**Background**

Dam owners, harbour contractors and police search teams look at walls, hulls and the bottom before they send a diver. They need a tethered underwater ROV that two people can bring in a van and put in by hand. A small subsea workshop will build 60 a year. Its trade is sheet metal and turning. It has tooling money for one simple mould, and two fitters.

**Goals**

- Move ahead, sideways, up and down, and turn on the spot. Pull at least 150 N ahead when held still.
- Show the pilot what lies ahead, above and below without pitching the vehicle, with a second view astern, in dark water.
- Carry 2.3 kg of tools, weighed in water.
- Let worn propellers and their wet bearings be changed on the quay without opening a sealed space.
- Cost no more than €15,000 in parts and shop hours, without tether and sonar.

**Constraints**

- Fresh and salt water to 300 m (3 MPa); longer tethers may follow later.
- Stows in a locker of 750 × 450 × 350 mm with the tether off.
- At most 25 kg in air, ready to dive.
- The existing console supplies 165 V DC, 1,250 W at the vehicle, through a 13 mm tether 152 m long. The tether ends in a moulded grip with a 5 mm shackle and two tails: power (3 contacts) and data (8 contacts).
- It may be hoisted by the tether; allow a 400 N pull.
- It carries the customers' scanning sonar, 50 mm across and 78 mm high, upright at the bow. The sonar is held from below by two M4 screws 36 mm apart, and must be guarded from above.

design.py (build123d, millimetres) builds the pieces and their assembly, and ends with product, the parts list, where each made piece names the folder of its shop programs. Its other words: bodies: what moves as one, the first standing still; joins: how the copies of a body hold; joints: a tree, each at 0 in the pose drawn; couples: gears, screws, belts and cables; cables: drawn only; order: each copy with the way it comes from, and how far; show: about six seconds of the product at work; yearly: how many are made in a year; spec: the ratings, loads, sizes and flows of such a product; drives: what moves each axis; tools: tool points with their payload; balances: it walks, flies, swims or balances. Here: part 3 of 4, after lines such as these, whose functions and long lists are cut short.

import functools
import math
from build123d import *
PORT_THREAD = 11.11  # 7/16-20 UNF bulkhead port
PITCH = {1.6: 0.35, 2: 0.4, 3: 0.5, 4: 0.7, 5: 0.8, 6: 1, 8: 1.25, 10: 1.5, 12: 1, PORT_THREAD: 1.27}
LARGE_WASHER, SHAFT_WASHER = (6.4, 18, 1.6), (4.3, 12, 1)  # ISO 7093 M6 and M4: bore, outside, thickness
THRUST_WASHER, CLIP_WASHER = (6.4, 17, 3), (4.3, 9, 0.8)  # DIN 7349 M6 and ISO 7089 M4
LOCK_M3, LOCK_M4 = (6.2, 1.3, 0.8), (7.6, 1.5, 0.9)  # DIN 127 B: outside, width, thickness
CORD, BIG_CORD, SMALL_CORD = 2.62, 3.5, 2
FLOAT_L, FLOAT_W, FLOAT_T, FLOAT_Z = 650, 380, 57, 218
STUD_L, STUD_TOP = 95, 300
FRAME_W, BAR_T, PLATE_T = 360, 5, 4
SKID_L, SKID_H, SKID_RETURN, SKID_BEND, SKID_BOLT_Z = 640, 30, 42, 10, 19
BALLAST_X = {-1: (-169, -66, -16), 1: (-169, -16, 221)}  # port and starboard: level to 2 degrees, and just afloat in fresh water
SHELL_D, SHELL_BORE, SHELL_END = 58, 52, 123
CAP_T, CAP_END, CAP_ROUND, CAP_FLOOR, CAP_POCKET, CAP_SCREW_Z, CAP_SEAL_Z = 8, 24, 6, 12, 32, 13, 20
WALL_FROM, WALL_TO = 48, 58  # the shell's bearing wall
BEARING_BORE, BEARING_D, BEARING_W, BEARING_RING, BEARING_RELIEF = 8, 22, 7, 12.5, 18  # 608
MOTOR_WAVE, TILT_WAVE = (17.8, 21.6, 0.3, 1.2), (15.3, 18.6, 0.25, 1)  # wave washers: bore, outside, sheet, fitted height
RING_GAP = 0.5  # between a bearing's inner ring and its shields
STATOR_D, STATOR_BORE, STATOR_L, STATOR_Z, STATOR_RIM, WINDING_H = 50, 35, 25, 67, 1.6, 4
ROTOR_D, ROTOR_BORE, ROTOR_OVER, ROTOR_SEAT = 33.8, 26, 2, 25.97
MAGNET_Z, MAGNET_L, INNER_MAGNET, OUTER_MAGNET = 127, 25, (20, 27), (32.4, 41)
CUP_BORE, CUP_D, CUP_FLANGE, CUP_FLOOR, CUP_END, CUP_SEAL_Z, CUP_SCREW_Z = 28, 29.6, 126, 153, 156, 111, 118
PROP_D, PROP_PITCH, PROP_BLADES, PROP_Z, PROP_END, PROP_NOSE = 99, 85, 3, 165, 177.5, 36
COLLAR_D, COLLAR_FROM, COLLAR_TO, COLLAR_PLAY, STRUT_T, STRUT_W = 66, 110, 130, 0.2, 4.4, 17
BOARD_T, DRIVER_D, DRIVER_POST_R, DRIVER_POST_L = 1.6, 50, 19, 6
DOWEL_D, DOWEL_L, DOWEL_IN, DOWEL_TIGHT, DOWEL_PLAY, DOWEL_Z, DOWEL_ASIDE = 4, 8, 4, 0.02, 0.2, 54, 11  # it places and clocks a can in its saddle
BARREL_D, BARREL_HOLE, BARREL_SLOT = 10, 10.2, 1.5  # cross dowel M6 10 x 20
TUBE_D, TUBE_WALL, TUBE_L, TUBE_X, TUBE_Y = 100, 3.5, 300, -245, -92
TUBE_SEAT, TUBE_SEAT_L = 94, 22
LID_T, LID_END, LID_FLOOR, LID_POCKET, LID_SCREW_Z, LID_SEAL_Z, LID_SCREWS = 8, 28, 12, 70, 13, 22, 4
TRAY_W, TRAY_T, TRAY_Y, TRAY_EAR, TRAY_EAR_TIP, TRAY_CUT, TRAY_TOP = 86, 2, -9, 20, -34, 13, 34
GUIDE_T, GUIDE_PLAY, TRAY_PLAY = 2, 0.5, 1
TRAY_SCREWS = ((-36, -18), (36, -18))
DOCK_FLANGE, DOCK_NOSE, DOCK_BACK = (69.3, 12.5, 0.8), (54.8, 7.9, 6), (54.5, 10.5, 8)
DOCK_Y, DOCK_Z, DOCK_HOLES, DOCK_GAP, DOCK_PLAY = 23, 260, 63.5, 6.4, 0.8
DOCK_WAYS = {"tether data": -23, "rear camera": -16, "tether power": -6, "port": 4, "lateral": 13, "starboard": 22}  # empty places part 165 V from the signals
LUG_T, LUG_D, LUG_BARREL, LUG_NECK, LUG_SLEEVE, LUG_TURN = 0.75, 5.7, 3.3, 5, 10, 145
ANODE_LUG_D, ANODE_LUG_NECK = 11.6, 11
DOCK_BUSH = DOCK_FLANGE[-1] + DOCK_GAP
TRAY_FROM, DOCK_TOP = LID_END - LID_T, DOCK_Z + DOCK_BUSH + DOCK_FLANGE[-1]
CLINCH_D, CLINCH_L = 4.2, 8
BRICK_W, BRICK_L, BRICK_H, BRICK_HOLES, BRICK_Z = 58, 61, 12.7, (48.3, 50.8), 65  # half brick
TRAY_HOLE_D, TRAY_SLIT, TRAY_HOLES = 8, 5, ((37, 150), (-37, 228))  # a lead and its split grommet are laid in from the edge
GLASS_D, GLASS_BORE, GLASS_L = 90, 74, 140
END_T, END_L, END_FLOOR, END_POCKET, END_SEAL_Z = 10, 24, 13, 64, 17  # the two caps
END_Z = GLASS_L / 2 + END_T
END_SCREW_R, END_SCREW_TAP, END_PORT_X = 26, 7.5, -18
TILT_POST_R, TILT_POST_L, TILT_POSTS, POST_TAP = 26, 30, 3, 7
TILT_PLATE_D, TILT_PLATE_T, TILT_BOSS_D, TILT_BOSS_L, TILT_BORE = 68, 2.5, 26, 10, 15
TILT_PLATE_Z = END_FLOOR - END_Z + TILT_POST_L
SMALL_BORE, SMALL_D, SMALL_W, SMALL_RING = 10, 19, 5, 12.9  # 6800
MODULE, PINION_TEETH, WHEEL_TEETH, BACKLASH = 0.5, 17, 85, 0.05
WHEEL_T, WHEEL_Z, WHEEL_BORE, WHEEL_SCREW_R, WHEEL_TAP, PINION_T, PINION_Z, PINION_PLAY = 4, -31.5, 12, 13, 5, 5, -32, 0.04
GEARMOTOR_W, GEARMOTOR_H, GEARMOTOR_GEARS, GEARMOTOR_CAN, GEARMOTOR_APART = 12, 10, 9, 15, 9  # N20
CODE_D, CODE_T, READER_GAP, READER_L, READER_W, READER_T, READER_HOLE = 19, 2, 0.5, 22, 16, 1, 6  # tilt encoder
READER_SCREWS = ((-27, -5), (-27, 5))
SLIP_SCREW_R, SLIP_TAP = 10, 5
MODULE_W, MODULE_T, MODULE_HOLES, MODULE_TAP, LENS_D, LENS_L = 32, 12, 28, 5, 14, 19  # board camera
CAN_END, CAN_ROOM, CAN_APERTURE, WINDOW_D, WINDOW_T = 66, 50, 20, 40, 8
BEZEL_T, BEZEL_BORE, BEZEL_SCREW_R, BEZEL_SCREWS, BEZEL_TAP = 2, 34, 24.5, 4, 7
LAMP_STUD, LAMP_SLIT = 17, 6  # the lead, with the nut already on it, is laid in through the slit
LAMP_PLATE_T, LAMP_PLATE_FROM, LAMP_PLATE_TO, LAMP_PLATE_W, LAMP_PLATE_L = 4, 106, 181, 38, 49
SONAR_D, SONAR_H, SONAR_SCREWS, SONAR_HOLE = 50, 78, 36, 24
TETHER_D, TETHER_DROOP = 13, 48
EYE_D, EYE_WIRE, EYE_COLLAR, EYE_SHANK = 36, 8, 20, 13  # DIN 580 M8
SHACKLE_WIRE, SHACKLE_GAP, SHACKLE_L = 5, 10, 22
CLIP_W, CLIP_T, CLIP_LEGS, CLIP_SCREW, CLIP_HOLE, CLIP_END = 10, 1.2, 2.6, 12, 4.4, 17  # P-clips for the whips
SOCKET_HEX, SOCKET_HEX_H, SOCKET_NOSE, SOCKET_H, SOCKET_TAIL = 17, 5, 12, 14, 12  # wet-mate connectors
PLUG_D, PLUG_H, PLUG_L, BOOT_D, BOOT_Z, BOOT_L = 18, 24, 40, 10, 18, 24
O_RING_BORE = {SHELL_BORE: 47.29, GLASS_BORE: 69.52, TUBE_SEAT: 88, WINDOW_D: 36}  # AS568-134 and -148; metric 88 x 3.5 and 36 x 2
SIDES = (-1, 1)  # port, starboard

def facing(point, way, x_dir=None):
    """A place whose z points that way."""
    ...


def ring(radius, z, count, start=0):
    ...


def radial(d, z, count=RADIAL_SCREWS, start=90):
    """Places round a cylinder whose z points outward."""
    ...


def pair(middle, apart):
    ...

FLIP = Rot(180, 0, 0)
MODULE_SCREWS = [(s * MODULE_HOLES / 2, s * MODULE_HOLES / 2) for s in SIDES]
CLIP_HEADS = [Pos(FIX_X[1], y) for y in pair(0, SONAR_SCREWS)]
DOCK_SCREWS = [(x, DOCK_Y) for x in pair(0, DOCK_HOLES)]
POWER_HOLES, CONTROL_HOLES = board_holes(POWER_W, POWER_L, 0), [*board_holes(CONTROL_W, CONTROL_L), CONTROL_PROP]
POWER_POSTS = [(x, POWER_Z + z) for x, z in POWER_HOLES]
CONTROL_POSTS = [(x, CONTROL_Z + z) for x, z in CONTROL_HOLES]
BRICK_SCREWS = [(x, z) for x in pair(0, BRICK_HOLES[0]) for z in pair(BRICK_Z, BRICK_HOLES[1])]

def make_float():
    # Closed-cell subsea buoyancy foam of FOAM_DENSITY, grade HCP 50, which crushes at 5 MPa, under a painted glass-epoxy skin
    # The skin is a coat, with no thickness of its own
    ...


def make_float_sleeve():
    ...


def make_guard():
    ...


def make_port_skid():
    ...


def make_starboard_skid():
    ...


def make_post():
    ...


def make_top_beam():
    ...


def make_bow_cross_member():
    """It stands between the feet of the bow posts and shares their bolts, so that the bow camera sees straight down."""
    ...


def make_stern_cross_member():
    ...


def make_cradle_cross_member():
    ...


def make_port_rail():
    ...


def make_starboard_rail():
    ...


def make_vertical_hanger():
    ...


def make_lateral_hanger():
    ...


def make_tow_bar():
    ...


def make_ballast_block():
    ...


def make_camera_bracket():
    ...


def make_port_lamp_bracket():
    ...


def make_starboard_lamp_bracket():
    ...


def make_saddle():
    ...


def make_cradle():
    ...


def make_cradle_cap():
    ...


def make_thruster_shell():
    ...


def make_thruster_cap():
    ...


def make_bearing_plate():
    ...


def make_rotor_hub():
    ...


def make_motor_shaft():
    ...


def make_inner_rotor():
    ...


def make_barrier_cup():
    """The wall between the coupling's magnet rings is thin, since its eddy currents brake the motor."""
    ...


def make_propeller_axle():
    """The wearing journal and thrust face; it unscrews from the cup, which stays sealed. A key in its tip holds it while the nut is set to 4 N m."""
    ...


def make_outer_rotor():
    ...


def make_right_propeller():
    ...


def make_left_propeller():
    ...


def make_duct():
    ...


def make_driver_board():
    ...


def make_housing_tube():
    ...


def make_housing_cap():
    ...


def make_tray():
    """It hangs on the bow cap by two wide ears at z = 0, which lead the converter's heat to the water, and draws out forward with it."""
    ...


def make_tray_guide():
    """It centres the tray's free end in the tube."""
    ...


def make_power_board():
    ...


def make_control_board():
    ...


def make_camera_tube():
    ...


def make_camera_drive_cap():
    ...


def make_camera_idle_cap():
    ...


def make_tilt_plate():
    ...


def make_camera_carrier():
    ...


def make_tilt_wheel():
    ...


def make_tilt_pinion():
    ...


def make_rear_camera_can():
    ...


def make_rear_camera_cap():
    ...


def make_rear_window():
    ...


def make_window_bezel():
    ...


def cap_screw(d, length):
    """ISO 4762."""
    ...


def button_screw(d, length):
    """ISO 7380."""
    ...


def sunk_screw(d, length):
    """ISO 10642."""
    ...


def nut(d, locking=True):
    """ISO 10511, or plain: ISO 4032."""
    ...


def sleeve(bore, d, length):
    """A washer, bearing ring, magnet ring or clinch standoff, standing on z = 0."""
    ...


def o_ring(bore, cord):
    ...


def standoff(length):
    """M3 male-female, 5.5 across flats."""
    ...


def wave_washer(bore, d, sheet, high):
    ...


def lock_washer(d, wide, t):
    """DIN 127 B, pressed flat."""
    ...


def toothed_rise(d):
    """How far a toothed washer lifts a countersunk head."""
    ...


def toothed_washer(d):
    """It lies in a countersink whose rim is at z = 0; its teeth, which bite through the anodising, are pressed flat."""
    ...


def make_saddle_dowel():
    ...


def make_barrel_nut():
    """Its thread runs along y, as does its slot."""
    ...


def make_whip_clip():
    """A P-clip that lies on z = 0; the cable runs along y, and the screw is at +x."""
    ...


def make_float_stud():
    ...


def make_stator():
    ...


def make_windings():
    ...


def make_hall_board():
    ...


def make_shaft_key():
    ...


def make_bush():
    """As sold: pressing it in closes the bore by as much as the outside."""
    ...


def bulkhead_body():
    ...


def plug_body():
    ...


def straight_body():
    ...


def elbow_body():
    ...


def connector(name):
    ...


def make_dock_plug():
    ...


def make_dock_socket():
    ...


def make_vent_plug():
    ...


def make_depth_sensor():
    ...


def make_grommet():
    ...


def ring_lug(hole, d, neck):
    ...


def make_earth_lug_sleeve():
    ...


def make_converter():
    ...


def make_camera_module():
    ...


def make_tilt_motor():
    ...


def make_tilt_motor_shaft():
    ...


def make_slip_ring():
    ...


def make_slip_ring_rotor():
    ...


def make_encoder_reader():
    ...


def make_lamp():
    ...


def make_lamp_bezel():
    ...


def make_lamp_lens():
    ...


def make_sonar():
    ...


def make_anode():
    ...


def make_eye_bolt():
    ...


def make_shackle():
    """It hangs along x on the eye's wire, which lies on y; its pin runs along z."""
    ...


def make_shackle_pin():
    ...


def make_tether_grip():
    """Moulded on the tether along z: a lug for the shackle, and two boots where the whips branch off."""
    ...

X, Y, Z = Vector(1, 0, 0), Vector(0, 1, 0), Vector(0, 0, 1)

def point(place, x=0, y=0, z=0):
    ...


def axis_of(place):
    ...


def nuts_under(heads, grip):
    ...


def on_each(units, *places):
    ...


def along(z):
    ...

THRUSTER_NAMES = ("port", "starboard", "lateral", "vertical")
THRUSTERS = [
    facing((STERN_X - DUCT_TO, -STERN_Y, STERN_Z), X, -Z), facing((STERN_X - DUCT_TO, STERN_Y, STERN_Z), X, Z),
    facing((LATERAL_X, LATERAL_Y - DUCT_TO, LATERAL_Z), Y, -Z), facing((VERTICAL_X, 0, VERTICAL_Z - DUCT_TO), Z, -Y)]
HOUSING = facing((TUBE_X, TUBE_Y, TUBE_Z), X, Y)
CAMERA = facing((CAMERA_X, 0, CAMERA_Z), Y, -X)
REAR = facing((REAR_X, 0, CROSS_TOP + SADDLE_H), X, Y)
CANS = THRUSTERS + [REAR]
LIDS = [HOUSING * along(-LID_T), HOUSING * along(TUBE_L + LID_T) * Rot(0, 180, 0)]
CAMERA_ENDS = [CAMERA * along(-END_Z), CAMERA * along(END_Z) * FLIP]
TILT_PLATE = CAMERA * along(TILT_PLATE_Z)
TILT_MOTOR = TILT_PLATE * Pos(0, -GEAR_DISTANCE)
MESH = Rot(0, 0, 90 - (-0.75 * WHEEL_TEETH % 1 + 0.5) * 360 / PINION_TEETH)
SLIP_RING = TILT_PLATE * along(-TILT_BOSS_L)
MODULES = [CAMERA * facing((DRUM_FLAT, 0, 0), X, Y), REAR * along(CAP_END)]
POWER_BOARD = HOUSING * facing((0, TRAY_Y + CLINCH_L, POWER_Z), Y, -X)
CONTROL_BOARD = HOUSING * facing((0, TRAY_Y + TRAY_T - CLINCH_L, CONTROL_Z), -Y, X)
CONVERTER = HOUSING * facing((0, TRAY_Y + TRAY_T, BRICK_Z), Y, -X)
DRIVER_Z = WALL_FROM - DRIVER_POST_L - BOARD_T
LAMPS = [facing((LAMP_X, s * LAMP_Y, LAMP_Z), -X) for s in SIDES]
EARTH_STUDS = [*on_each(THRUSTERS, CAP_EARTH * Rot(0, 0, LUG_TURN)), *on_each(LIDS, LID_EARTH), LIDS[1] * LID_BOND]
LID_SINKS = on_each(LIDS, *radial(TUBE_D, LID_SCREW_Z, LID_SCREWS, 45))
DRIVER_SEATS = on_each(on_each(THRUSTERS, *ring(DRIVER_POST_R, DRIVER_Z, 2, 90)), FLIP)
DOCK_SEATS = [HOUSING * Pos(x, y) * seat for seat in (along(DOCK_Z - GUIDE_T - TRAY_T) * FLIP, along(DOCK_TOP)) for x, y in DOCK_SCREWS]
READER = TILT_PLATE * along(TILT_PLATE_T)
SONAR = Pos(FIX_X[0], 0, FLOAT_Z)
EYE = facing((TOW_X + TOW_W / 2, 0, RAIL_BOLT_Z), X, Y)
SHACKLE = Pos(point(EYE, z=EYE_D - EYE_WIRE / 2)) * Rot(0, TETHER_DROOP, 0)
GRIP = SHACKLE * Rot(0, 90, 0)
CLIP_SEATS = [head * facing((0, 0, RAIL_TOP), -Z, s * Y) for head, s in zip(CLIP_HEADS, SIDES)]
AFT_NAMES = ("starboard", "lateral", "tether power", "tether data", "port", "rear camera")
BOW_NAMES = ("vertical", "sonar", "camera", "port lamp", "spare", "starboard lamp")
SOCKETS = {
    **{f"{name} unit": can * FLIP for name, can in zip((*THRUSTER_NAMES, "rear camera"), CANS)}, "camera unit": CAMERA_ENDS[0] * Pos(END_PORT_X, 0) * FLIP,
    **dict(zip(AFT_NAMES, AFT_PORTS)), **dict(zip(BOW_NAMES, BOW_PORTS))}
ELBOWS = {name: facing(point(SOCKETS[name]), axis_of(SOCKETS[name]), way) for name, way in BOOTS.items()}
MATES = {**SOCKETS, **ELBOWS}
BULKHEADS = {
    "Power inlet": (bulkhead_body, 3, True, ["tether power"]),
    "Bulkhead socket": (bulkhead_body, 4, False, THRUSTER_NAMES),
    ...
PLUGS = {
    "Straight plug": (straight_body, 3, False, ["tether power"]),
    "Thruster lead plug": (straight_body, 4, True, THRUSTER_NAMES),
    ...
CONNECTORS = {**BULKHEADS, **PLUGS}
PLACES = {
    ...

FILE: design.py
    "Duct screw": on_each(THRUSTERS, *radial(COLLAR_D, CUP_SCREW_Z)),
    "Cup O-ring": on_each(THRUSTERS, along(CUP_SEAL_Z)),
    "Cap O-ring": on_each(CANS, along(CAP_SEAL_Z)),
    "Shell screw": on_each(CANS, *radial(SHELL_D, CAP_SCREW_Z)),
    "Driver board": on_each(THRUSTERS, along(DRIVER_Z)),
    "Driver standoff": on_each(on_each(THRUSTERS, *ring(DRIVER_POST_R, WALL_FROM, 2, 90)), FLIP),
    "Driver lock washer": DRIVER_SEATS,
    "Driver screw": on_each(DRIVER_SEATS, along(LOCK_M3[-1])),

    "Housing tube": [HOUSING],
    "Housing cap": LIDS,
    "Housing O-ring": on_each(LIDS, along(LID_SEAL_Z)),
    "Housing washer": LID_SINKS,
    "Housing screw": on_each(LID_SINKS, along(toothed_rise(3))),
    "Tray": [HOUSING * along(TRAY_FROM)],
    "Tray screw": [HOUSING * Pos(x, y, TRAY_FROM + TRAY_T) for x, y in TRAY_SCREWS],
    "Tray guide": [HOUSING * along(DOCK_Z - GUIDE_T)],
    "Dock plug": [HOUSING * Pos(0, DOCK_Y, DOCK_Z)],
    "Dock socket": [HOUSING * Pos(0, DOCK_Y, DOCK_TOP) * FLIP],
    "Dock lock washer": DOCK_SEATS,
    "Dock plug screw": on_each(DOCK_SEATS[:2], along(LOCK_M3[-1])),
    "Dock socket screw": on_each(DOCK_SEATS[2:], along(LOCK_M3[-1])),
    "Tray standoff": [HOUSING * facing((x, TRAY_Y, z), Y) for x, z in POWER_POSTS] + [HOUSING * facing((x, TRAY_Y + TRAY_T, z), -Y) for x, z in CONTROL_POSTS],
    "Grommet": [HOUSING * facing((x, TRAY_Y, z), Y) for x, z in TRAY_HOLES],
    **{name: EARTH_STUDS[:-1] for name in ("Earth lug", "Earth lug sleeve")},
    "Bond lug": EARTH_STUDS[-1:],
    "Earth lock washer": on_each(EARTH_STUDS, along(LUG_T)),
    "Earth screw": on_each(EARTH_STUDS, along(LUG_T + LOCK_M3[-1])),
    "Power board": [POWER_BOARD],
    "Control board": [CONTROL_BOARD],
    "Board screw": [POWER_BOARD * Pos(x, y, BOARD_T) for x, y in POWER_HOLES] + [CONTROL_BOARD * Pos(x, y, BOARD_T) for x, y in CONTROL_HOLES],
    "Converter": [CONVERTER],
    "Converter screw": [HOUSING * facing((x, TRAY_Y, z), -Y) for x, z in BRICK_SCREWS],
    "Depth sensor": [LIDS[0] * FLIP],
    "Vent plug": [LIDS[1] * FLIP],
    **{name: [MATES[port] for port in ports] for name, (*_, ports) in CONNECTORS.items()},

    "Camera tube": [CAMERA],
    "Camera drive cap": CAMERA_ENDS[:1],
    "Camera idle cap": CAMERA_ENDS[1:],
    "Camera O-ring": on_each(CAMERA_ENDS, along(END_SEAL_Z)),
    "Camera cap screw": on_each(on_each(CAMERA_ENDS, *ring(END_SCREW_R, -PLATE_T, 2, 90)), FLIP),
    "Tilt standoff": on_each(CAMERA_ENDS[:1], *ring(TILT_POST_R, END_FLOOR, TILT_POSTS)),
    "Tilt plate": [TILT_PLATE],
    "Tilt plate screw": on_each([TILT_PLATE], *ring(TILT_POST_R, TILT_PLATE_T, TILT_POSTS)),
    **{name: [TILT_PLATE * along(TILT_PLATE_T) * FLIP, CAMERA * along(END_Z - END_FLOOR)] for name in ("Tilt bearing inner ring", "Tilt bearing outer ring")},
    "Tilt wave washer": [CAMERA * along(END_Z - END_FLOOR + SMALL_W)],
    "Tilt motor": [TILT_MOTOR],
    "Tilt motor shaft": [TILT_MOTOR * MESH],
    "Tilt motor screw": [TILT_MOTOR * Pos(x, 0, TILT_PLATE_T) for x in pair(0, GEARMOTOR_APART)],
    "Tilt pinion": [TILT_MOTOR * MESH * along(PINION_Z - TILT_PLATE_Z)],
    "Tilt wheel": [CAMERA * along(WHEEL_Z)],
    "Wheel screw": on_each(on_each([CAMERA], *ring(WHEEL_SCREW_R, WHEEL_Z, 3, 60)), FLIP),
    "Camera carrier": [CAMERA],
    "Encoder ring": [CAMERA * along(WHEEL_Z - CODE_T)],
    "Encoder reader": [READER],
    "Encoder screw": [READER * Pos(x, y, READER_T) for x, y in READER_SCREWS],
    "Slip ring": [SLIP_RING],
    "Slip ring rotor": [SLIP_RING],
    "Slip ring screw": on_each(on_each([SLIP_RING], *ring(SLIP_SCREW_R, -2, 2)), FLIP),
    "Camera module": MODULES,
    "Module screw": on_each(MODULES, *[Pos(x, y, MODULE_T) for x, y in MODULE_SCREWS]),
    "Rear camera can": [REAR],
    "Rear camera cap": [REAR],
    "Rear window": [REAR * along(CAN_END - WINDOW_T)],
    "Window O-ring": [REAR * along(CAN_END - WINDOW_T / 2)],
    "Window bezel": [REAR * along(CAN_END)],
    "Bezel screw": on_each([REAR], *ring(BEZEL_SCREW_R, CAN_END + BEZEL_T, BEZEL_SCREWS, 45)),

    **{name: LAMPS for name in ("Lamp", "Lamp bezel", "Lamp lens")},
    "Lamp nut": nuts_under(LAMPS, LAMP_PLATE_T),
    "Sonar": [SONAR],
    "Sonar screw": [SONAR * Pos(0, y, -PLATE_T) * FLIP for y in pair(0, SONAR_SCREWS)],
    "Eye bolt": [EYE],
    "Shackle": [SHACKLE],
    "Shackle pin": [SHACKLE * Pos(SHACKLE_L, 0, SHACKLE_GAP / 2 + SHACKLE_WIRE + 0.2)],
    "Tether grip": [GRIP],
    "Clip screw": on_each(CLIP_HEADS, along(FLOAT_Z)),
    "Whip clip": on_each(CLIP_SEATS, Pos(-CLIP_SCREW, 0)),
    "Clip washer": on_each(CLIP_SEATS, along(CLIP_LEGS)),
    "Clip nut": on_each(CLIP_SEATS, along(CLIP_LEGS + CLIP_WASHER[-1])),
}


def placed(name, piece):
    return [place * piece for place in PLACES[name]]


if __name__ == "__main__":
    assembly = Compound(children=[
        *placed("Port skid", make_port_skid()),  # Port skid
        *placed("Starboard skid", make_starboard_skid()),  # Starboard skid
        *placed("Bow cross member", make_bow_cross_member()),  # Bow cross member
        *placed("Stern cross member", make_stern_cross_member()),  # Stern cross member
        *placed("Cradle cross member", make_cradle_cross_member()),  # Cradle cross member
        *placed("Post", make_post()),  # Post
        *placed("Top beam", make_top_beam()),  # Top beam
        *placed("Port rail", make_port_rail()),  # Port rail
        *placed("Starboard rail", make_starboard_rail()),  # Starboard rail
        *placed("Vertical hanger", make_vertical_hanger()),  # Vertical hanger
        *placed("Lateral hanger", make_lateral_hanger()),  # Lateral hanger
        *placed("Tow bar", make_tow_bar()),  # Tow bar
        *placed("Camera bracket", make_camera_bracket()),  # Camera bracket
        *placed("Port lamp bracket", make_port_lamp_bracket()),  # Port lamp bracket
        *placed("Starboard lamp bracket", make_starboard_lamp_bracket()),  # Starboard lamp bracket
        *placed("Ballast block", make_ballast_block()),  # Ballast block
        *placed("Ballast screw", sunk_screw(6, 20)),  # Ballast screw
        *placed("Anode", make_anode()),  # Anode
        *placed("Anode washer", toothed_washer(6)),  # Anode washer
        *placed("Anode screw", sunk_screw(6, 25)),  # Anode screw
        *placed("Anode lug", ring_lug(6.4, ANODE_LUG_D, ANODE_LUG_NECK)),  # Anode lug
        *placed("Skid screw", sunk_screw(6, 20)),  # Skid screw
        *placed("Skid nut", nut(6)),  # Skid nut
        *placed("Bow post screw", sunk_screw(6, 25)),  # Bow post screw
        *placed("Bow post nut", nut(6)),  # Bow post nut
        *placed("Frame screw", button_screw(6, 20)),  # Frame screw
        *placed("Short frame screw", button_screw(6, 16)),  # Short frame screw
        *placed("Frame nut", nut(6)),  # Frame nut
        *placed("Rail screw", button_screw(5, 16)),  # Rail screw
        *placed("Rail nut", nut(5)),  # Rail nut
        *placed("Lamp bracket screw", sunk_screw(5, 16)),  # Lamp bracket screw
        *placed("Lamp bracket nut", nut(5)),  # Lamp bracket nut
        *placed("Saddle", make_saddle()),  # Saddle
        *placed("Saddle dowel", make_saddle_dowel()),  # Saddle dowel
        *placed("Saddle screw", cap_screw(5, 20)),  # Saddle screw
        *placed("Post saddle screw", sunk_screw(5, 16)),  # Post saddle screw
        *placed("Base screw", button_screw(5, 16)),  # Base screw
        *placed("Cradle", make_cradle()),  # Cradle
        *placed("Barrel nut", make_barrel_nut()),  # Barrel nut
        *placed("Cradle screw", button_screw(6, 20)),  # Cradle screw
        *placed("Cradle cap", make_cradle_cap()),  # Cradle cap
        *placed("Cradle cap washer", sleeve(*LARGE_WASHER)),  # Cradle cap washer
        *placed("Cradle cap screw", cap_screw(6, 55)),  # Cradle cap screw
        *placed("Float", make_float()),  # Float
        *placed("Float sleeve", make_float_sleeve()),  # Float sleeve
        *placed("Float washer", sleeve(*LARGE_WASHER)),  # Float washer
        *placed("Float stud", make_float_stud()),  # Float stud
        *placed("Float screw", button_screw(6, 70)),  # Float screw
        *placed("Float nut", nut(6)),  # Float nut
        *placed("Stud nut", nut(6, locking=False)),  # Stud nut
        *placed("Guard", make_guard()),  # Guard
        *placed("Thruster shell", make_thruster_shell()),  # Thruster shell
        *placed("Thruster cap", make_thruster_cap()),  # Thruster cap
        *placed("Bearing plate", make_bearing_plate()),  # Bearing plate
        *placed("Motor shaft", make_motor_shaft()),  # Motor shaft
        *placed("Rotor hub", make_rotor_hub()),  # Rotor hub
        *placed("Inner rotor", make_inner_rotor()),  # Inner rotor
        *placed("Barrier cup", make_barrier_cup()),  # Barrier cup
        *placed("Propeller axle", make_propeller_axle()),  # Propeller axle
        *placed("Outer rotor", make_outer_rotor()),  # Outer rotor
        *placed("Duct", make_duct()),  # Duct
        *placed("Left propeller", make_left_propeller()),  # Left propeller
        *placed("Right propeller", make_right_propeller()),  # Right propeller
        *placed("Stator", make_stator()),  # Stator
        *placed("Windings", make_windings()),  # Windings
        *placed("Hall board", make_hall_board()),  # Hall board
        *placed("Motor rotor", sleeve(ROTOR_BORE, ROTOR_D, STATOR_L + 2 * ROTOR_OVER)),  # Motor rotor
        *placed("Motor bearing inner ring", sleeve(BEARING_BORE, BEARING_RING, BEARING_W)),  # Motor bearing inner ring
        *placed("Motor bearing outer ring", sleeve(BEARING_RING + RING_GAP, BEARING_D, BEARING_W)),  # Motor bearing outer ring
        *placed("Motor wave washer", wave_washer(*MOTOR_WAVE)),  # Motor wave washer
        *placed("Shaft key", make_shaft_key()),  # Shaft key
        *placed("Shaft washer", sleeve(*SHAFT_WASHER)),  # Shaft washer
        *placed("Shaft lock washer", lock_washer(*LOCK_M4)),  # Shaft lock washer
        *placed("Shaft screw", cap_screw(4, 8)),  # Shaft screw
        *placed("Inner magnet ring", sleeve(*INNER_MAGNET, MAGNET_L)),  # Inner magnet ring
        *placed("Outer magnet ring", sleeve(*OUTER_MAGNET, MAGNET_L)),  # Outer magnet ring
        *placed("Bush", make_bush()),  # Bush
        *placed("Propeller screw", cap_screw(3, 16)),  # Propeller screw
        *placed("Thrust washer", sleeve(*THRUST_WASHER)),  # Thrust washer
        *placed("Axle nut", nut(6)),  # Axle nut
        *placed("Duct screw", sunk_screw(3, 12)),  # Duct screw
        *placed("Cup O-ring", o_ring(SHELL_BORE, CORD)),  # Cup O-ring
        *placed("Cap O-ring", o_ring(SHELL_BORE, CORD)),  # Cap O-ring
        *placed("Shell screw", sunk_screw(3, 8)),  # Shell screw
        *placed("Driver board", make_driver_board()),  # Driver board
        *placed("Driver standoff", standoff(DRIVER_POST_L)),  # Driver standoff
        *placed("Driver lock washer", lock_washer(*LOCK_M3)),  # Driver lock washer
        *placed("Driver screw", cap_screw(3, 6)),  # Driver screw
        *placed("Housing tube", make_housing_tube()),  # Housing tube

        *placed("Housing cap", make_housing_cap()),  # Housing cap
        *placed("Housing O-ring", o_ring(TUBE_SEAT, BIG_CORD)),  # Housing O-ring
        *placed("Housing washer", toothed_washer(3)),  # Housing washer
        *placed("Housing screw", sunk_screw(3, 8)),  # Housing screw
        *placed("Tray", make_tray()),  # Tray
        *placed("Tray screw", cap_screw(3, 8)),  # Tray screw
        *placed("Tray guide", make_tray_guide()),  # Tray guide
        *placed("Dock plug", make_dock_plug()),  # Dock plug
        *placed("Dock plug screw", cap_screw(3, 8)),  # Dock plug screw
        *placed("Dock lock washer", lock_washer(*LOCK_M3)),  # Dock lock washer
        *placed("Dock socket", make_dock_socket()),  # Dock socket
        *placed("Dock socket screw", cap_screw(3, 5)),  # Dock socket screw
        *placed("Tray standoff", sleeve(3, CLINCH_D, CLINCH_L)),  # Tray standoff
        *placed("Grommet", make_grommet()),  # Grommet
        *placed("Earth lug", ring_lug(3.2, LUG_D, LUG_NECK)),  # Earth lug
        *placed("Earth lug sleeve", make_earth_lug_sleeve()),  # Earth lug sleeve
        *placed("Bond lug", ring_lug(3.2, LUG_D, LUG_NECK)),  # Bond lug
        *placed("Earth lock washer", lock_washer(*LOCK_M3)),  # Earth lock washer
        *placed("Earth screw", cap_screw(3, 5)),  # Earth screw
        *placed("Power board", make_power_board()),  # Power board
        *placed("Control board", make_control_board()),  # Control board
        *placed("Board screw", cap_screw(3, 6)),  # Board screw
        *placed("Converter", make_converter()),  # Converter
        *placed("Converter screw", cap_screw(3, 8)),  # Converter screw
        *placed("Depth sensor", make_depth_sensor()),  # Depth sensor
        *placed("Vent plug", make_vent_plug()),  # Vent plug
        *placed("Power inlet", connector("Power inlet")),  # Power inlet
        *placed("Bulkhead socket", connector("Bulkhead socket")),  # Bulkhead socket
        *placed("Thruster inlet", connector("Thruster inlet")),  # Thruster inlet
        *placed("Signal inlet", connector("Signal inlet")),  # Signal inlet
        *placed("Camera socket", connector("Camera socket")),  # Camera socket
        *placed("Sonar socket", connector("Sonar socket")),  # Sonar socket
        *placed("Lamp socket", connector("Lamp socket")),  # Lamp socket
        *placed("Straight plug", connector("Straight plug")),  # Straight plug
        *placed("Thruster lead plug", connector("Thruster lead plug")),  # Thruster lead plug
        *placed("Thruster plug", connector("Thruster plug")),  # Thruster plug
        *placed("Data plug", connector("Data plug")),  # Data plug
        *placed("Camera plug", connector("Camera plug")),  # Camera plug
        *placed("Camera elbow plug", connector("Camera elbow plug")),  # Camera elbow plug
        *placed("Sonar plug", connector("Sonar plug")),  # Sonar plug
        *placed("Dummy plug", connector("Dummy plug")),  # Dummy plug
        *placed("Lamp plug", connector("Lamp plug")),  # Lamp plug
        *placed("Camera tube", make_camera_tube()),  # Camera tube
        *placed("Camera drive cap", make_camera_drive_cap()),  # Camera drive cap
        *placed("Camera idle cap", make_camera_idle_cap()),  # Camera idle cap
        *placed("Camera O-ring", o_ring(GLASS_BORE, CORD)),  # Camera O-ring
        *placed("Camera cap screw", button_screw(4, 10)),  # Camera cap screw
        *placed("Tilt standoff", standoff(TILT_POST_L)),  # Tilt standoff
        *placed("Tilt plate", make_tilt_plate()),  # Tilt plate
        *placed("Tilt plate screw", cap_screw(3, 8)),  # Tilt plate screw
        *placed("Tilt bearing inner ring", sleeve(SMALL_BORE, SMALL_RING, SMALL_W)),  # Tilt bearing inner ring
        *placed("Tilt bearing outer ring", sleeve(SMALL_RING + RING_GAP, SMALL_D, SMALL_W)),  # Tilt bearing outer ring
        *placed("Tilt wave washer", wave_washer(*TILT_WAVE)),  # Tilt wave washer
        *placed("Tilt motor", make_tilt_motor()),  # Tilt motor
        *placed("Tilt motor shaft", make_tilt_motor_shaft()),  # Tilt motor shaft
        *placed("Tilt motor screw", cap_screw(1.6, 4)),  # Tilt motor screw
        *placed("Tilt pinion", make_tilt_pinion()),  # Tilt pinion
        *placed("Tilt wheel", make_tilt_wheel()),  # Tilt wheel
        *placed("Wheel screw", sunk_screw(3, 8)),  # Wheel screw
        *placed("Camera carrier", make_camera_carrier()),  # Camera carrier
        *placed("Encoder ring", sleeve(WHEEL_BORE, CODE_D, CODE_T)),  # Encoder ring
        *placed("Encoder reader", make_encoder_reader()),  # Encoder reader
        *placed("Encoder screw", cap_screw(2, 4)),  # Encoder screw
        *placed("Slip ring", make_slip_ring()),  # Slip ring
        *placed("Slip ring rotor", make_slip_ring_rotor()),  # Slip ring rotor
        *placed("Slip ring screw", cap_screw(2, 6)),  # Slip ring screw
        *placed("Camera module", make_camera_module()),  # Camera module
        *placed("Module screw", cap_screw(2, 16)),  # Module screw
        *placed("Rear camera can", make_rear_camera_can()),  # Rear camera can
        *placed("Rear camera cap", make_rear_camera_cap()),  # Rear camera cap
        *placed("Rear window", make_rear_window()),  # Rear window
        *placed("Window O-ring", o_ring(WINDOW_D, SMALL_CORD)),  # Window O-ring
        *placed("Window bezel", make_window_bezel()),  # Window bezel
        *placed("Bezel screw", button_screw(3, 8)),  # Bezel screw
        *placed("Lamp", make_lamp()),  # Lamp
        *placed("Lamp bezel", make_lamp_bezel()),  # Lamp bezel
        *placed("Lamp lens", make_lamp_lens()),  # Lamp lens
        *placed("Lamp nut", nut(10)),  # Lamp nut
        *placed("Sonar", make_sonar()),  # Sonar
        *placed("Sonar screw", button_screw(4, 10)),  # Sonar screw
        *placed("Eye bolt", make_eye_bolt()),  # Eye bolt
        *placed("Shackle", make_shackle()),  # Shackle
        *placed("Shackle pin", make_shackle_pin()),  # Shackle pin
        *placed("Tether grip", make_tether_grip()),  # Tether grip
        *placed("Clip screw", button_screw(4, 16)),  # Clip screw
        *placed("Whip clip", make_whip_clip()),  # Whip clip
        *placed("Clip washer", sleeve(*CLIP_WASHER)),  # Clip washer
        *placed("Clip nut", nut(4)),  # Clip nut
    ])


# ======== Pieces
SHEET, BAR, ACETAL, STAINLESS = "aluminium 5052-H32", "aluminium 6061-T6", "acetal (POM)", "stainless steel 316"
BRIGHT, BLACK, BLACK_PLASTIC, STEEL, JACKET = "aluminium", "black anodised", "black plastic", "stainless steel", "#cfe37a rubber"
MADE = {
    (SHEET, BRIGHT): ("Port skid", "Starboard skid", "Bow cross member", "Stern cross member", "Cradle cross member", "Post", "Top beam", "Guard", "Port lamp bracket", "Starboard lamp bracket", "Tray"),
    (SHEET, BLACK): ("Vertical hanger", "Lateral hanger", "Camera bracket"),
    (BAR, BRIGHT): ("Port rail", "Starboard rail", "Tow bar", "Bearing plate", "Rotor hub", "Inner rotor"),
    (BAR, BLACK): ("Saddle", "Thruster shell", "Thruster cap", "Outer rotor", "Housing tube", "Housing cap", "Camera drive cap", "Camera idle cap", "Tilt plate", "Camera carrier", "Rear camera can", "Rear camera cap"),
    (ACETAL, BLACK_PLASTIC): ("Cradle", "Cradle cap", "Float sleeve", "Tilt wheel", "Tray guide"),
    (STAINLESS, "dark grey paint"): ("Ballast block",),
    (STAINLESS, STEEL): ("Window bezel", "Propeller axle"),
    ("stainless steel 303", STEEL): ("Motor shaft",),
    ("titanium grade 2", "titanium"): ("Barrier cup",),
    ("brass C360", "brass"): ("Tilt pinion",),
    ("acrylic", "clear"): ("Camera tube", "Rear window"),
    ("ASA", "#245a92 plastic"): ("Duct",),
    ("PA12", BLACK_PLASTIC): ("Left propeller", "Right propeller"),
    ("foam", "#f2e22e paint"): ("Float",),
    ("FR4", "green"): ("Driver board", "Power board", "Control board"),
}
FASTENERS = {
    "ISO10642 M6x20": ("Skid screw", "Ballast screw"), "ISO10642 M5x16": ("Lamp bracket screw", "Post saddle screw"), "ISO10642 M3x12": ("Duct screw",),
    "ISO10642 M6x25": ("Bow post screw", "Anode screw"), "ISO10642 M3x8": ("Housing screw", "Shell screw", "Wheel screw"),
    "ISO7380 M6x70": ("Float screw",), "ISO7380 M6x20": ("Frame screw", "Cradle screw"), "ISO7380 M6x16": ("Short frame screw",), "ISO7380 M5x16": ("Rail screw", "Base screw"),
    "ISO7380 M4x16": ("Clip screw",), "ISO7380 M4x10": ("Camera cap screw", "Sonar screw"), "ISO7380 M3x8": ("Bezel screw",),
    "ISO4762 M6x55": ("Cradle cap screw",), "ISO4762 M5x20": ("Saddle screw",), "ISO4762 M4x8": ("Shaft screw",), "ISO4762 M3x16": ("Propeller screw",),
    "ISO4762 M3x8": ("Tray screw", "Dock plug screw", "Converter screw", "Tilt plate screw"), "ISO4762 M3x6": ("Driver screw", "Board screw"), "ISO4762 M3x5": ("Earth screw", "Dock socket screw"),
    "ISO4762 M2x16": ("Module screw",), "ISO4762 M2x6": ("Slip ring screw",), "ISO4762 M2x4": ("Encoder screw",), "ISO4762 M1.6x4": ("Tilt motor screw",),
    "ISO7040 M6": ("Skid nut", "Bow post nut", "Frame nut", "Float nut", "Axle nut"), "ISO7040 M5": ("Rail nut", "Lamp bracket nut"),
    "ISO4032 M6": ("Stud nut",), "ISO7040 M10": ("Lamp nut",), f"ROD M6x{STUD_L}": ("Float stud",),
    "ISO10511 M4": ("Clip nut",), "ISO7089 M4": ("Clip washer",), f"ISO2338 {DOWEL_D}x{DOWEL_L}": ("Saddle dowel",),
}
SEALS = {"Cup O-ring": (SHELL_BORE, CORD), "Cap O-ring": (SHELL_BORE, CORD), "Housing O-ring": (TUBE_SEAT, BIG_CORD), "Camera O-ring": (GLASS_BORE, CORD), "Window O-ring": (WINDOW_D, SMALL_CORD)}


def thread(d, start, end, male=False):
    return {"male": male, "d": d, "pitch": PITCH[d], "from": list(start), "to": list(end)}


def unit(name, material, finish, grams, *threads):
    return {"bought": name, "material": material, "finish": finish, "grams": grams, **({"threads": list(threads)} if threads else {})}


def standoff_unit(length, grams):
    name = f"male-female hexagon standoff M3 x {length} + 6, 5.5 across flats, brass"
    return unit(name, "brass", "brass", grams, thread(3, (0, 0, -0.75), (0, 0, -6), True), thread(3, (0, 0, length), (0, 0, max(length - 6, 1.5))))


MOTOR = "frameless brushless motor 50 x 25, bore 26, 165 V 250 W, 0.75 N m, Hall sensors"
COUPLING = "coaxial coupling, 8 poles, 2.1 N m: inner magnet ring and potted outer magnet ring, on steel"
GEARMOTOR = "micro metal gear motor N20, 12 V, 30 rpm"
CAPSULE = "capsule slip ring 12.5 mm, 6 ways, 2 A"
LED_LAMP = "underwater LED lamp 24 V 20 W, 300 m"
D_SHACKLE = "D shackle 5 mm with socket pin, stainless A4"
RING_LUG = "crimp ring terminal M3, red, 0.5-1.5 mm2"
SEALED_LUG = "crimp ring terminal M{}, 0.5-1.5 mm2, stainless A4, barrel sealed with epoxy"
ENCODER = "absolute magnetic encoder, off-axis, 12 bit PWM, 5 V: two-pole ring 12 x 19 x 2 and reader"
DOCK = "D-sub {}, 37 ways, turned contacts 250 V 7.5 A"
SLEEVE_MALE, SLEEVE_FEMALE = (thread(SOCKET_NOSE, (0, 0, SOCKET_HEX_H), (0, 0, SOCKET_H), male) for male in (True, False))  # M12 x 1
PORT_MALE = thread(PORT_THREAD, (0, 0, 0), (0, 0, -SOCKET_TAIL), True)


def connector_unit(body, ways, male, _):
    contacts = f"{ways} {'pins' if male else 'female contacts'}, 300 V 10 A, keyed"
    if body is bulkhead_body:
        return unit(f"wet-mate bulkhead socket, {contacts}, 7/16-20 with face O-ring", STAINLESS, STEEL, 14, PORT_MALE, SLEEVE_MALE)
    # A plug and its locking sleeve, which alone turns, are one piece
    shape, grams = {elbow_body: ("elbow", 8), straight_body: ("straight", 9), plug_body: ("dummy", 5)}[body]
    return unit(f"wet-mate {shape} plug, {contacts}, with locking sleeve", "polyurethane", BLACK_PLASTIC, grams, SLEEVE_FEMALE)


PIECES = {
    **{name: {"folder": name.lower().replace(" ", "_"), "material": material, "finish": finish} for (material, finish), names in MADE.items() for name in names},
    **{name: {"bought": size, "material": STAINLESS, "finish": STEEL} for size, names in FASTENERS.items() for name in names},
    **{name: {"bought": f"ORING {O_RING_BORE[bore]}x{cord}", "material": "rubber NBR"} for name, (bore, cord) in SEALS.items()},
    # A bearing is two rings; its balls, cage and shields count with the outer one
    **{f"Motor bearing {part} ring": {"bought": "BEARING 608"} for part in ("inner", "outer")},
    **{f"Tilt bearing {part} ring": {"bought": "BEARING 6800"} for part in ("inner", "outer")},
    "Tray standoff": {"bought": f"STANDOFF M3x{CLINCH_L}"},
    "Driver standoff": standoff_unit(DRIVER_POST_L, 1.41),
    "Tilt standoff": standoff_unit(TILT_POST_L, 6.68),
    **{name: unit("large washer ISO7093 M6, 18 x 1.6, stainless A4", STAINLESS, STEEL, 2.8) for name in ("Float washer", "Cradle cap washer")},
    "Barrel nut": unit("cross dowel barrel nut M6, 10 x 20, slotted, stainless A4", STAINLESS, STEEL, 10.3, thread(6, (0, -BARREL_D / 2, 0), (0, BARREL_D / 2, 0))),
    "Whip clip": {**unit("nylon P-clip 8 mm, 10 wide, M4, black", "PA6", BLACK_PLASTIC, 0.75), "flexible": True},
    "Thrust washer": unit("thick washer DIN7349 M6, 17 x 3, stainless A4", STAINLESS, STEEL, 4.6),
    "Anode washer": unit("countersunk toothed lock washer M6, DIN 6798 V, stainless A4", STAINLESS, STEEL, 0.35),
    "Housing washer": unit("countersunk toothed lock washer M3, DIN 6798 V, stainless A4", STAINLESS, STEEL, 0.045),
    "Shaft lock washer": unit("spring lock washer M4, DIN 127 B, 4.1 x 7.6 x 0.9", "zinc steel", "zinc steel", 0.186),
    "Motor wave washer": {**unit("wave spring washer for bearing 608, 21.6 x 17.8 x 0.3, 30 N", "spring steel", "bright steel", 0.277), "flexible": True},
    "Tilt wave washer": {**unit("wave spring washer for bearing 626, 18.6 x 15.3 x 0.25, 25 N", "spring steel", "bright steel", 0.172), "flexible": True},
    "Shaft washer": unit("large washer ISO7093 M4, 12 x 1, stainless A4", STAINLESS, STEEL, 0.8),
    "Shaft key": unit("parallel key DIN6885 A 2 x 2 x 10, steel C45", "steel C45", "bright steel", 0.3),
    "Stator": unit(MOTOR, "laminated silicon steel", "steel", 124),
    "Windings": unit(MOTOR, "copper, potted", "copper", 43),
    "Hall board": unit(MOTOR, "glass-epoxy board", "green", 2),
    "Motor rotor": unit(MOTOR, "steel ring with neodymium magnets", "nickel", 78),
    "Inner magnet ring": unit(COUPLING, "steel ring with neodymium magnets", "nickel", 48),
    "Outer magnet ring": unit(COUPLING, "steel ring with neodymium magnets, potted", BLACK_PLASTIC, 75),
    "Bush": unit("flanged plain bush 10 x 12 x 10, flange 18, PEEK for running under water", "filled PEEK", "dark grey plastic", 0.71),
    "Converter": unit("isolated DC converter, half brick, 165 V to 24 V, 150 W", "aluminium", BLACK_PLASTIC, 100,
                      *[thread(3, (x, z - BRICK_Z, 0), (x, z - BRICK_Z, BRICK_H)) for x, z in BRICK_SCREWS]),
    "Grommet": unit("split open grommet for an 8 mm hole in 2 mm sheet", "rubber EPDM", "black rubber", 0.3),
    "Earth lug": unit(RING_LUG, "copper, tinned", "tin", 0.42),
    "Earth lug sleeve": unit(RING_LUG, "pvc", "red plastic", 0.08),
    "Bond lug": unit(SEALED_LUG.format(3), STAINLESS, STEEL, 0.38),
    "Anode lug": unit(SEALED_LUG.format(6), STAINLESS, STEEL, 0.75),
    **{name: unit("spring lock washer M3, DIN 127 B, 3.1 x 6.2 x 0.8, stainless A4", STAINLESS, STEEL, 0.114) for name in ("Earth lock washer", "Driver lock washer", "Dock lock washer")},
    "Dock plug": unit(DOCK.format("plug with M3 screw locks"), "tinned brass and PBT", "tin", 24, *[thread(3, (x, 0, 0), (x, 0, DOCK_BUSH)) for x, _ in DOCK_SCREWS]),
    "Dock socket": unit(DOCK.format("socket"), "tinned brass and PBT", "tin", 24),
    "Depth sensor": unit("pressure sensor 35 bar, 5 V, 7/16-20 with face O-ring", STAINLESS, STEEL, 22, PORT_MALE),
    "Vent plug": unit("vent plug 7/16-20 with face O-ring", STAINLESS, STEEL, 17, PORT_MALE),
    **{name: connector_unit(*kind) for name, kind in CONNECTORS.items()},
    "Tilt motor": unit(GEARMOTOR, "steel", "zinc steel", 8.5, *[thread(1.6, (x, 0, 0), (x, 0, -1.5)) for x in pair(0, GEARMOTOR_APART)]),
    "Tilt motor shaft": unit(GEARMOTOR, "steel", "steel", 1.5),
    "Encoder ring": unit(ENCODER, "bonded neodymium", BLACK_PLASTIC, 2),
    "Encoder reader": unit(ENCODER, "glass-epoxy board", "green", 1),
    "Slip ring": unit(CAPSULE, "PC", BLACK_PLASTIC, 6),
    "Slip ring rotor": unit(CAPSULE, "PC", BLACK_PLASTIC, 1),
    "Camera module": unit("HD board camera 32 x 32 with M12 lens, 12 V 2 W", "PC", BLACK_PLASTIC, 22),
    "Lamp": unit(LED_LAMP, "anodised aluminium", BRIGHT, 170, thread(10, (0, 0, 0), (0, 0, -LAMP_STUD), True)),
    "Lamp bezel": unit(LED_LAMP, "acetal", BLACK_PLASTIC, 20),
    "Lamp lens": unit(LED_LAMP, "glass", "clear", 16),
    "Sonar": unit("scanning sonar head 50 x 78, 24 V 4 W, 300 m", "anodised aluminium", BLACK_PLASTIC, 290, *[thread(4, (0, y, 0), (0, y, 8)) for y in pair(0, SONAR_SCREWS)]),
    "Anode": unit("zinc plate anode 62 x 46 x 6", "zinc", "zinc", 118),
    "Eye bolt": unit("eye bolt DIN580 M8, 140 kg, stainless A2", "stainless steel 304", STEEL, 47, thread(8, (0, 0, 0), (0, 0, -EYE_SHANK), True)),
    "Shackle": unit(D_SHACKLE, STAINLESS, STEEL, 14, thread(5, (SHACKLE_L, 0, -4.8), (SHACKLE_L, 0, -10.2))),
    "Shackle pin": unit(D_SHACKLE, STAINLESS, STEEL, 5, thread(5, (0, 0, -13), (0, 0, -20.4), True)),
    "Tether grip": unit("tether 13 mm x 152 m: its moulded termination", "polyurethane", "black rubber", 35),
}


def copies(name, *numbers):
    """Names of a piece's copies, all of them if no number is given."""
    return [f"{name}-{n}" for n in numbers or range(1, len(PLACES[name]) + 1)]


def share(n, each):
    """The numbers of the copies that belong to the n-th unit."""
    return range((n - 1) * each + 1, n * each + 1)


# ======== Bodies, joints and drives
TILT_RATIO = WHEEL_TEETH / PINION_TEETH
PROP_RPM = 3200
BODIES = {
    "frame": [],
    "camera": ["Camera carrier-1", "Tilt wheel-1", "Camera module-1", "Slip ring rotor-1", "Encoder ring-1", *copies("Wheel screw"), *copies("Module screw", 1, 2), *copies("Tilt bearing inner ring")],
    "pinion": ["Tilt pinion-1", "Tilt motor shaft-1"]}
JOINTS = [{"name": "tilt", "type": "hinge", "on": "frame", "moves": "camera", "at": point(CAMERA), "axis": Y},
          {"name": "tilt pinion", "type": "hinge", "on": "frame", "moves": "pinion", "at": point(TILT_MOTOR), "axis": Y}]
COUPLES = [{"follows": "tilt pinion", "drive": "tilt", "ratio": -TILT_RATIO, "between": ["Tilt pinion-1", "Tilt wheel-1"]}]
DRIVES = [{"joint": "tilt", "by": ["Tilt motor-1", "Tilt motor shaft-1"], "rated": 0.27, "peak": 0.7, "speed": 36}]
# "glue" is retaining compound on bearings, stators and the pinion, and epoxy on magnets and the slip ring. The tray's standoffs are clinched.
# A saddle's screw is set to 3 N m. The cradles' screws are set to 1.5 N m, which puts 8 MPa on the acetal under a barrel nut.
# Screws in tapped metal, the propeller axles, the eye bolt, the stud nuts and the shackle pin are set with threadlocker, but earth screws have lock washers instead.
# Port threads are set with insulating paste, the converter and the tray's ears with heat paste. No join names these
JOINS = [
    *[[f"Saddle-{n}", can, "clamp"] for n, can in enumerate(copies("Thruster shell") + copies("Rear camera can"), 1)],
    *[[cap, "Housing tube-1", "clamp"] for cap in copies("Cradle cap")],
    *[[post, "Tray-1", "press"] for post in copies("Tray standoff")],
    *[[dowel, can, "press"] for dowel, can in zip(copies("Saddle dowel"), copies("Thruster shell") + copies("Rear camera can"))],
    *[[inner, "Camera carrier-1", "glue"] for inner in copies("Tilt bearing inner ring")],
    ["Tilt bearing outer ring-1", "Tilt plate-1", "glue"],  # the other outer ring slides, since depth and cold shorten the clear tube
    ["Tilt pinion-1", "Tilt motor shaft-1", "glue"], ["Slip ring rotor-1", "Camera carrier-1", "glue"], ["Encoder ring-1", "Camera carrier-1", "glue"],
    ["Shackle-1", "Eye bolt-1", "linked"], ["Tether grip-1", "Shackle pin-1", "linked"]]

PROPELLERS = copies("Left propeller") + copies("Right propeller")
for n, (name, place) in enumerate(zip(THRUSTER_NAMES, THRUSTERS), 1):
    dry = ("Motor shaft", "Rotor hub", "Motor rotor", "Shaft key", "Inner rotor", "Inner magnet ring", "Shaft washer", "Shaft lock washer", "Shaft screw")
    wet = [f"Outer rotor-{n}", f"Outer magnet ring-{n}", PROPELLERS[n - 1], *copies("Bush", *share(n, 2)), *copies("Propeller screw", *share(n, 3))]
    # The dry and the wet rotor don't touch: magnets join them through the barrier cup, and slip at 2.1 N m in a sudden jam. One body
    BODIES[f"{name} rotor"] = [f"{piece}-{n}" for piece in dry] + copies("Motor bearing inner ring", *share(n, 2)) + wet
    JOINTS.append({"name": f"{name} propeller", "type": "hinge", "on": "frame", "moves": f"{name} rotor", "at": point(place, z=PROP_Z), "axis": axis_of(place)})
    DRIVES.append({"joint": f"{name} propeller", "by": [f"Stator-{n}", f"Motor rotor-{n}"], "rated": 0.68, "peak": 0.9, "speed": PROP_RPM * 6})
    JOINS += [
        [f"Stator-{n}", f"Thruster shell-{n}", "glue"], [f"Rotor hub-{n}", f"Motor shaft-{n}", "press"], [f"Motor rotor-{n}", f"Rotor hub-{n}", "glue"],
        [f"Inner magnet ring-{n}", f"Inner rotor-{n}", "glue"], [f"Outer magnet ring-{n}", f"Outer rotor-{n}", "glue"],
        *[[inner, f"Motor shaft-{n}", "press"] for inner in copies("Motor bearing inner ring", *share(n, 2))],
        [f"Motor bearing outer ring-{2 * n}", f"Bearing plate-{n}", "glue"],  # the other outer ring slides on its wave washer
        *[[bush, f"Outer rotor-{n}", "press"] for bush in copies("Bush", *share(n, 2))]]


# ======== Order of assembly
def put(names, way=None, travel=40):
    return {"put": [names] if isinstance(names, str) else names, **({} if way is None else {"from": way, "travel": travel})}


def fit(name, *numbers, travel=25, sign=1):
    """Steps that bring copies in along their own axes, one step for each direction."""
    ways = {}
    for n in numbers or range(1, len(PLACES[name]) + 1):
        ways.setdefault(tuple(round(sign * v, 6) + 0.0 for v in axis_of(PLACES[name][n - 1])), []).append(f"{name}-{n}")
    return [put(names, way, travel) for way, names in ways.items()]


def group(name, steps, way, travel):
    return [{"group": name, "steps": steps}, put(f"@{name}", way, travel)]


def bolt(joint, *numbers):
    return fit(f"{joint} screw", *numbers) + fit(f"{joint} nut", *numbers, travel=14)


def bearing(kind, n):
    return [f"{kind} bearing inner ring-{n}", f"{kind} bearing outer ring-{n}"]


def connect(halves, *ports, travel=25):
    """Steps that fit the bulkheads, or the plugs, of those ports."""
    return [step for name, (*_, where) in halves.items() for n, port in enumerate(where, 1) if port in ports for step in fit(name, n, travel=travel)]


def earth_steps(n, lug=None):
    return [put(lug or [f"Earth lug-{n}", f"Earth lug sleeve-{n}"], axis_of(EARTH_STUDS[n - 1]), 25), *fit("Earth lock washer", n), *fit("Earth screw", n)]


def saddle_steps(n):
    """The saddle slides along the bare can until the floor of its notch meets the dowel."""
    return [*fit("Saddle dowel", n), *fit("Saddle", n, travel=90), *fit("Saddle screw", n)]


def thruster_steps(n):
    name, out = THRUSTER_NAMES[n - 1], axis_of(THRUSTERS[n - 1])
    return [
        put(f"Thruster shell-{n}"), *saddle_steps(n),
        put([f"Stator-{n}", f"Windings-{n}", f"Hall board-{n}"], out, 70), put(f"Motor wave washer-{n}", out, 80),
        *group(f"{name} dry rotor", [
            put(f"Motor shaft-{n}"), put(f"Rotor hub-{n}", out, 70), put(f"Motor rotor-{n}", out, 70),
            put(bearing("Motor", 2 * n - 1), -out), put(bearing("Motor", 2 * n), out), put(f"Bearing plate-{n}", out),
            put(f"Shaft key-{n}", point(THRUSTERS[n - 1], x=1) - point(THRUSTERS[n - 1])), put(f"Inner rotor-{n}", out), put(f"Inner magnet ring-{n}", out),
            put(f"Shaft washer-{n}", out), put(f"Shaft lock washer-{n}", out), put(f"Shaft screw-{n}", out)], out, 80),
        *group(f"{name} cup", [put(f"Barrier cup-{n}"), put(f"Propeller axle-{n}", out), put(f"Cup O-ring-{n}", -out, 10)], out, 55),
        put(f"Duct-{n}", out, 95), *fit("Duct screw", *share(n, 3)),
        *group(f"{name} wet rotor", [
            put(f"Outer rotor-{n}"), *fit("Bush", *share(n, 2), travel=45), put(f"Outer magnet ring-{n}", -out), put(PROPELLERS[n - 1], out), *fit("Propeller screw", *share(n, 3))], out, 80),
        put(f"Thrust washer-{n}", out), put(f"Axle nut-{n}", out),
        # The motor's plugs hang out through the wall's slots; the board passes their leads by its notches, and they are plugged in from the mouth
        *fit("Driver standoff", *share(n, 2), travel=50), put(f"Driver board-{n}", -out), *fit("Driver lock washer", *share(n, 2), travel=40), *fit("Driver screw", *share(n, 2), travel=40),
        *group(f"{name} cap", [put(f"Thruster cap-{n}"), put(f"Cap O-ring-{n}", out, 10), *connect(BULKHEADS, f"{name} unit"), *earth_steps(n)], -out, 25),
        *fit("Shell screw", *share(n, 3))]


# The tray goes in with the bow cap. The aft cap's leads are then plugged to it by hand, in sight, 40 mm inside the open mouth, and that cap closes last and opens first.
HOUSING_STEPS = [
    put("Housing tube-1"),
    *group("bow cap", [
        put("Housing cap-1"), put("Housing O-ring-1", X, 12), *fit("Depth sensor"), *connect(BULKHEADS, *BOW_NAMES), *earth_steps(5),
        *group("tray", [
            put("Tray-1"), *fit("Tray standoff", sign=-1), *fit("Grommet"), *fit("Tray guide"), *fit("Dock plug"), *fit("Dock lock washer", 1, 2), *fit("Dock plug screw"),
            *fit("Converter"), *fit("Converter screw")], X, 30),
        *fit("Tray screw"), *fit("Power board"), *fit("Control board"), *fit("Board screw")], -X, TUBE_L),
    *fit("Housing washer", 1, 2, 3, 4), *fit("Housing screw", 1, 2, 3, 4),
    *fit("Dock socket", sign=-1, travel=45), *fit("Dock lock washer", 3, 4, travel=45), *fit("Dock socket screw", travel=45),
    *group("aft cap", [put("Housing cap-2"), put("Housing O-ring-2", -X, 12), *connect(BULKHEADS, *AFT_NAMES), *earth_steps(6), *earth_steps(7, "Bond lug-1")], X, 45),
    *fit("Housing washer", 5, 6, 7, 8), *fit("Housing screw", 5, 6, 7, 8), *fit("Vent plug")]
CAMERA_STEPS = [
    put("Camera drive cap-1"), put("Camera O-ring-1", Y, 12), *connect(BULKHEADS, "camera unit"), *fit("Tilt standoff"),
    *group("tilt drive", [
        put("Tilt plate-1"), put(["Tilt motor-1", "Tilt motor shaft-1"], -Y), *fit("Tilt motor screw"), *fit("Tilt pinion"),
        put(["Slip ring-1", "Slip ring rotor-1"], -Y), *fit("Slip ring screw"), *fit("Encoder reader"), *fit("Encoder screw")], Y, 40),
    *fit("Tilt plate screw"),
    *group("carrier", [
        put("Camera carrier-1"), put("Tilt wheel-1", -Y), *fit("Wheel screw"), put("Encoder ring-1", -Y), put(bearing("Tilt", 1), -Y), put(bearing("Tilt", 2), Y)], Y, 30),
    *fit("Camera module", 1, travel=40), *fit("Module screw", 1, 2), put("Camera tube-1", Y, GLASS_L + 10),
    *group("idle cap", [put("Camera idle cap-1"), put("Camera O-ring-2", -Y, 12), put("Tilt wave washer-1", -Y)], Y, 25),
    put("Camera bracket-1", -Y), put("Camera bracket-2", Y), *fit("Camera cap screw")]
REAR_STEPS = [
    put("Rear camera can-1"), *saddle_steps(5), *group("window", [put("Rear window-1"), put("Window O-ring-1", X, 10)], X, 20), *fit("Window bezel"), *fit("Bezel screw"),
    *group("rear cap", [put("Rear camera cap-1"), put("Cap O-ring-5", X, 10), *connect(BULKHEADS, "rear camera unit"), *fit("Camera module", 2), *fit("Module screw", 3, 4)], -X, 60),
    *fit("Shell screw", *share(5, 3))]
TOP_STEPS = [
    put("Port rail-1"), put(["Vertical hanger-1", "Lateral hanger-1", "Tow bar-1"], Y), put("Starboard rail-1", Y), *bolt("Rail", *range(1, 9)), *fit("Short frame screw", 5, 6, 7, 8),
    put(copies("Top beam"), Z), *fit("Short frame screw", 1, 2, 3, 4), *fit("Frame nut", 9, 10, 11, 12), *fit("Eye bolt"), *fit("Sonar"), *fit("Sonar screw"),
    *group("vertical thruster", thruster_steps(4), Z, 180), *fit("Base screw", 3, 4),
    *group("lateral thruster", thruster_steps(3), Y, 200), *fit("Base screw", 1, 2),
    *group("bow camera", CAMERA_STEPS, -X, 90), *bolt("Rail", 9, 10, 11, 12), *connect(PLUGS, "lateral unit", "vertical unit", "camera unit", travel=16)]
ORDER = [
    put("Port skid-1"), put(copies("Stern cross member") + copies("Cradle cross member"), Y), put("Starboard skid-1", Y), *bolt("Skid", *range(5, 11)),
    put(copies("Post"), Z), put("Bow cross member-1", Z), put("Anode-1", Z), *bolt("Skid", *range(1, 5)), *bolt("Bow post"), *fit("Anode washer"), *fit("Anode screw"), *fit("Anode lug"), *fit("Skid nut", 11),
    *[step for n in (1, 2) for step in group(f"cradle {n}", [put(f"Cradle-{n}"), *fit("Barrel nut", *share(n, 4))], Z, 40)], *fit("Cradle screw"),
    *group("housing", HOUSING_STEPS, Z, 220), put(copies("Cradle cap"), Z, 60), *fit("Cradle cap washer"), *fit("Cradle cap screw", travel=60),
    *connect(PLUGS, *AFT_NAMES, *BOW_NAMES),
    put(["Port lamp bracket-1", "Starboard lamp bracket-1"], Z, 130), *bolt("Lamp bracket"),
    *[put([f"Lamp-{n}", f"Lamp bezel-{n}", f"Lamp lens-{n}"], -X, 70) for n in (1, 2)], *fit("Lamp nut"),
    *group("rear camera", REAR_STEPS, Z, 40), *fit("Base screw", 5, 6),
    *group("port thruster", thruster_steps(1), X, 120), *group("starboard thruster", thruster_steps(2), X, 120), *fit("Post saddle screw"),
    *connect(PLUGS, "port unit", "starboard unit", "rear camera unit", travel=16),
    *group("top frame", TOP_STEPS, Z, 200), *fit("Frame screw", *range(1, 9)),
    *[{"put": [f"Frame nut-{n}"], "path": [14 * axis_of(place), 60 * X, -60 * axis_of(place)]} for n, place in enumerate(PLACES["Frame nut"][:8], 1)],
    {**put("Shackle-1", Z), "turn": {"at": point(SHACKLE), "axis": Y, "angle": 90 - TETHER_DROOP}}, *fit("Tether grip"), *fit("Shackle pin"),
    *fit("Clip screw"), *fit("Whip clip"), *fit("Clip washer"), *fit("Clip nut"),
    put("Float-1", Z, 90), put(copies("Float sleeve"), Z, 60), put(copies("Float washer"), Z), *fit("Float screw", travel=75),
    *fit("Float stud", travel=70), put(copies("Stud nut", 1, 2), Z),
    *[{"put": [f"Float nut-{n}"], "path": [-14 * Z, 50 * X, 100 * s * Y]} for n, s in enumerate(2 * SIDES, 1)],
    put(copies("Stud nut", 3, 4), Z), put("Guard-1", Z), put(copies("Stud nut", 5, 6), Z),
    *[{"put": copies("Ballast block", *share(n, len(BALLAST_X[s]))), "path": [SKID_H * Z, 60 * s * Y]} for n, s in enumerate(SIDES, 1)], *fit("Ballast screw")]


# ======== Cables
def lead(d, *corners, finish="black rubber", body="frame"):
    """A cable along straight runs between the corners, each rounded as widely as its runs allow."""
    corners = [Vector(c) for c in corners]
    runs = [b - a for a, b in zip(corners, corners[1:])]
    ways = [run.normalized() for run in runs]
    spread = [0, *[math.tan(math.radians(a.get_angle(b)) / 2) for a, b in zip(ways, ways[1:])], 0]
    through = [(corners[0], ways[0])]
    for k in range(1, len(runs)):
        if spread[k] > 0.005:
            radius = min(8 * d, runs[k - 1].length / (spread[k - 1] + spread[k]), runs[k].length / (spread[k] + spread[k + 1]))
            crown = corners[k] + (ways[k] - ways[k - 1]).normalized() * radius * (math.hypot(1, spread[k]) - 1)
            through += [(corners[k] - ways[k - 1] * radius * spread[k], ways[k - 1]), (crown, (ways[k - 1] + ways[k]).normalized()), (corners[k] + ways[k] * radius * spread[k], ways[k])]
    kept = [spot for spot, before in zip(through[1:], through) if min((spot[0] - before[0]).length, (spot[0] - corners[-1]).length) > 1]
    return {"d": d, "finish": finish, "through": [[body, at, way] for at, way in (through[0], *kept, (corners[-1], ways[-1]))]}


def boot(name, beyond=0):
    """Where the cable leaves that connector's plug, or so far beyond."""
    return point(ELBOWS[name], BOOT_L + beyond, 0, BOOT_Z) if name in ELBOWS else point(SOCKETS[name], z=PLUG_L + beyond)


def inside(d, *corners, finish):
    """A lead through points of the housing."""
    return lead(d, *[point(HOUSING, *corner) for corner in corners], finish=finish)


def above(board, plug, high=BOARD_T):
    """A point over a board's socket, in the housing."""
    return tuple(point(HOUSING.inverse() * board, *plug, high))


def pigtail(d, socket, board, plug, high, turn, finish):
    """From a bulkhead's tail in the bow cap to its plug on a board; it leaves the bulkhead's line at z = turn."""
    tail, over = above(socket, (0, 0), -SOCKET_TAIL), above(board, plug, high)
    return inside(d, tail, (*tail[:2], turn), (*over[:2], turn + 12), over, above(board, plug), finish=finish)


def to_dock(d, name, drop, rise, *corners, finish):
    """From a bulkhead's tail in the aft cap to the dock's socket, in a loop of 110 mm or more, so that the cap hangs aside while the socket is plugged."""
    tail, end = above(SOCKETS[name], (0, 0), -SOCKET_TAIL), (DOCK_WAYS[name], DOCK_Y, DOCK_TOP + DOCK_BACK[-1])
    return inside(d, tail, (*tail[:2], tail[2] - drop), *corners, (*end[:2], end[2] + rise), end, finish=finish)


def from_dock(d, name, *corners, finish):
    return inside(d, *[(DOCK_WAYS[name], DOCK_Y, DOCK_Z - DOCK_BACK[-1] - z) for z in (0, 6)], *corners, finish=finish)


def motor_wire(d, place, turn, r, aside, plug, finish):
    """From the motor, through the bearing wall and the board's notch, and back down into its plug."""
    way, top = place * Rot(0, 0, turn), CAP_END + 1.8
    return lead(d, point(way, r, aside, STATOR_Z - WINDING_H - 2.5), point(way, r, aside, top), point(place, *plug, top), point(place, *plug, DRIVER_Z), finish=finish)


def lug(n, beyond=0):
    """Where the wire ends in the n-th earth lug, or so far beyond."""
    return point(EARTH_STUDS[n - 1], LUG_NECK + 3 + beyond, 0, LUG_BARREL / 2)
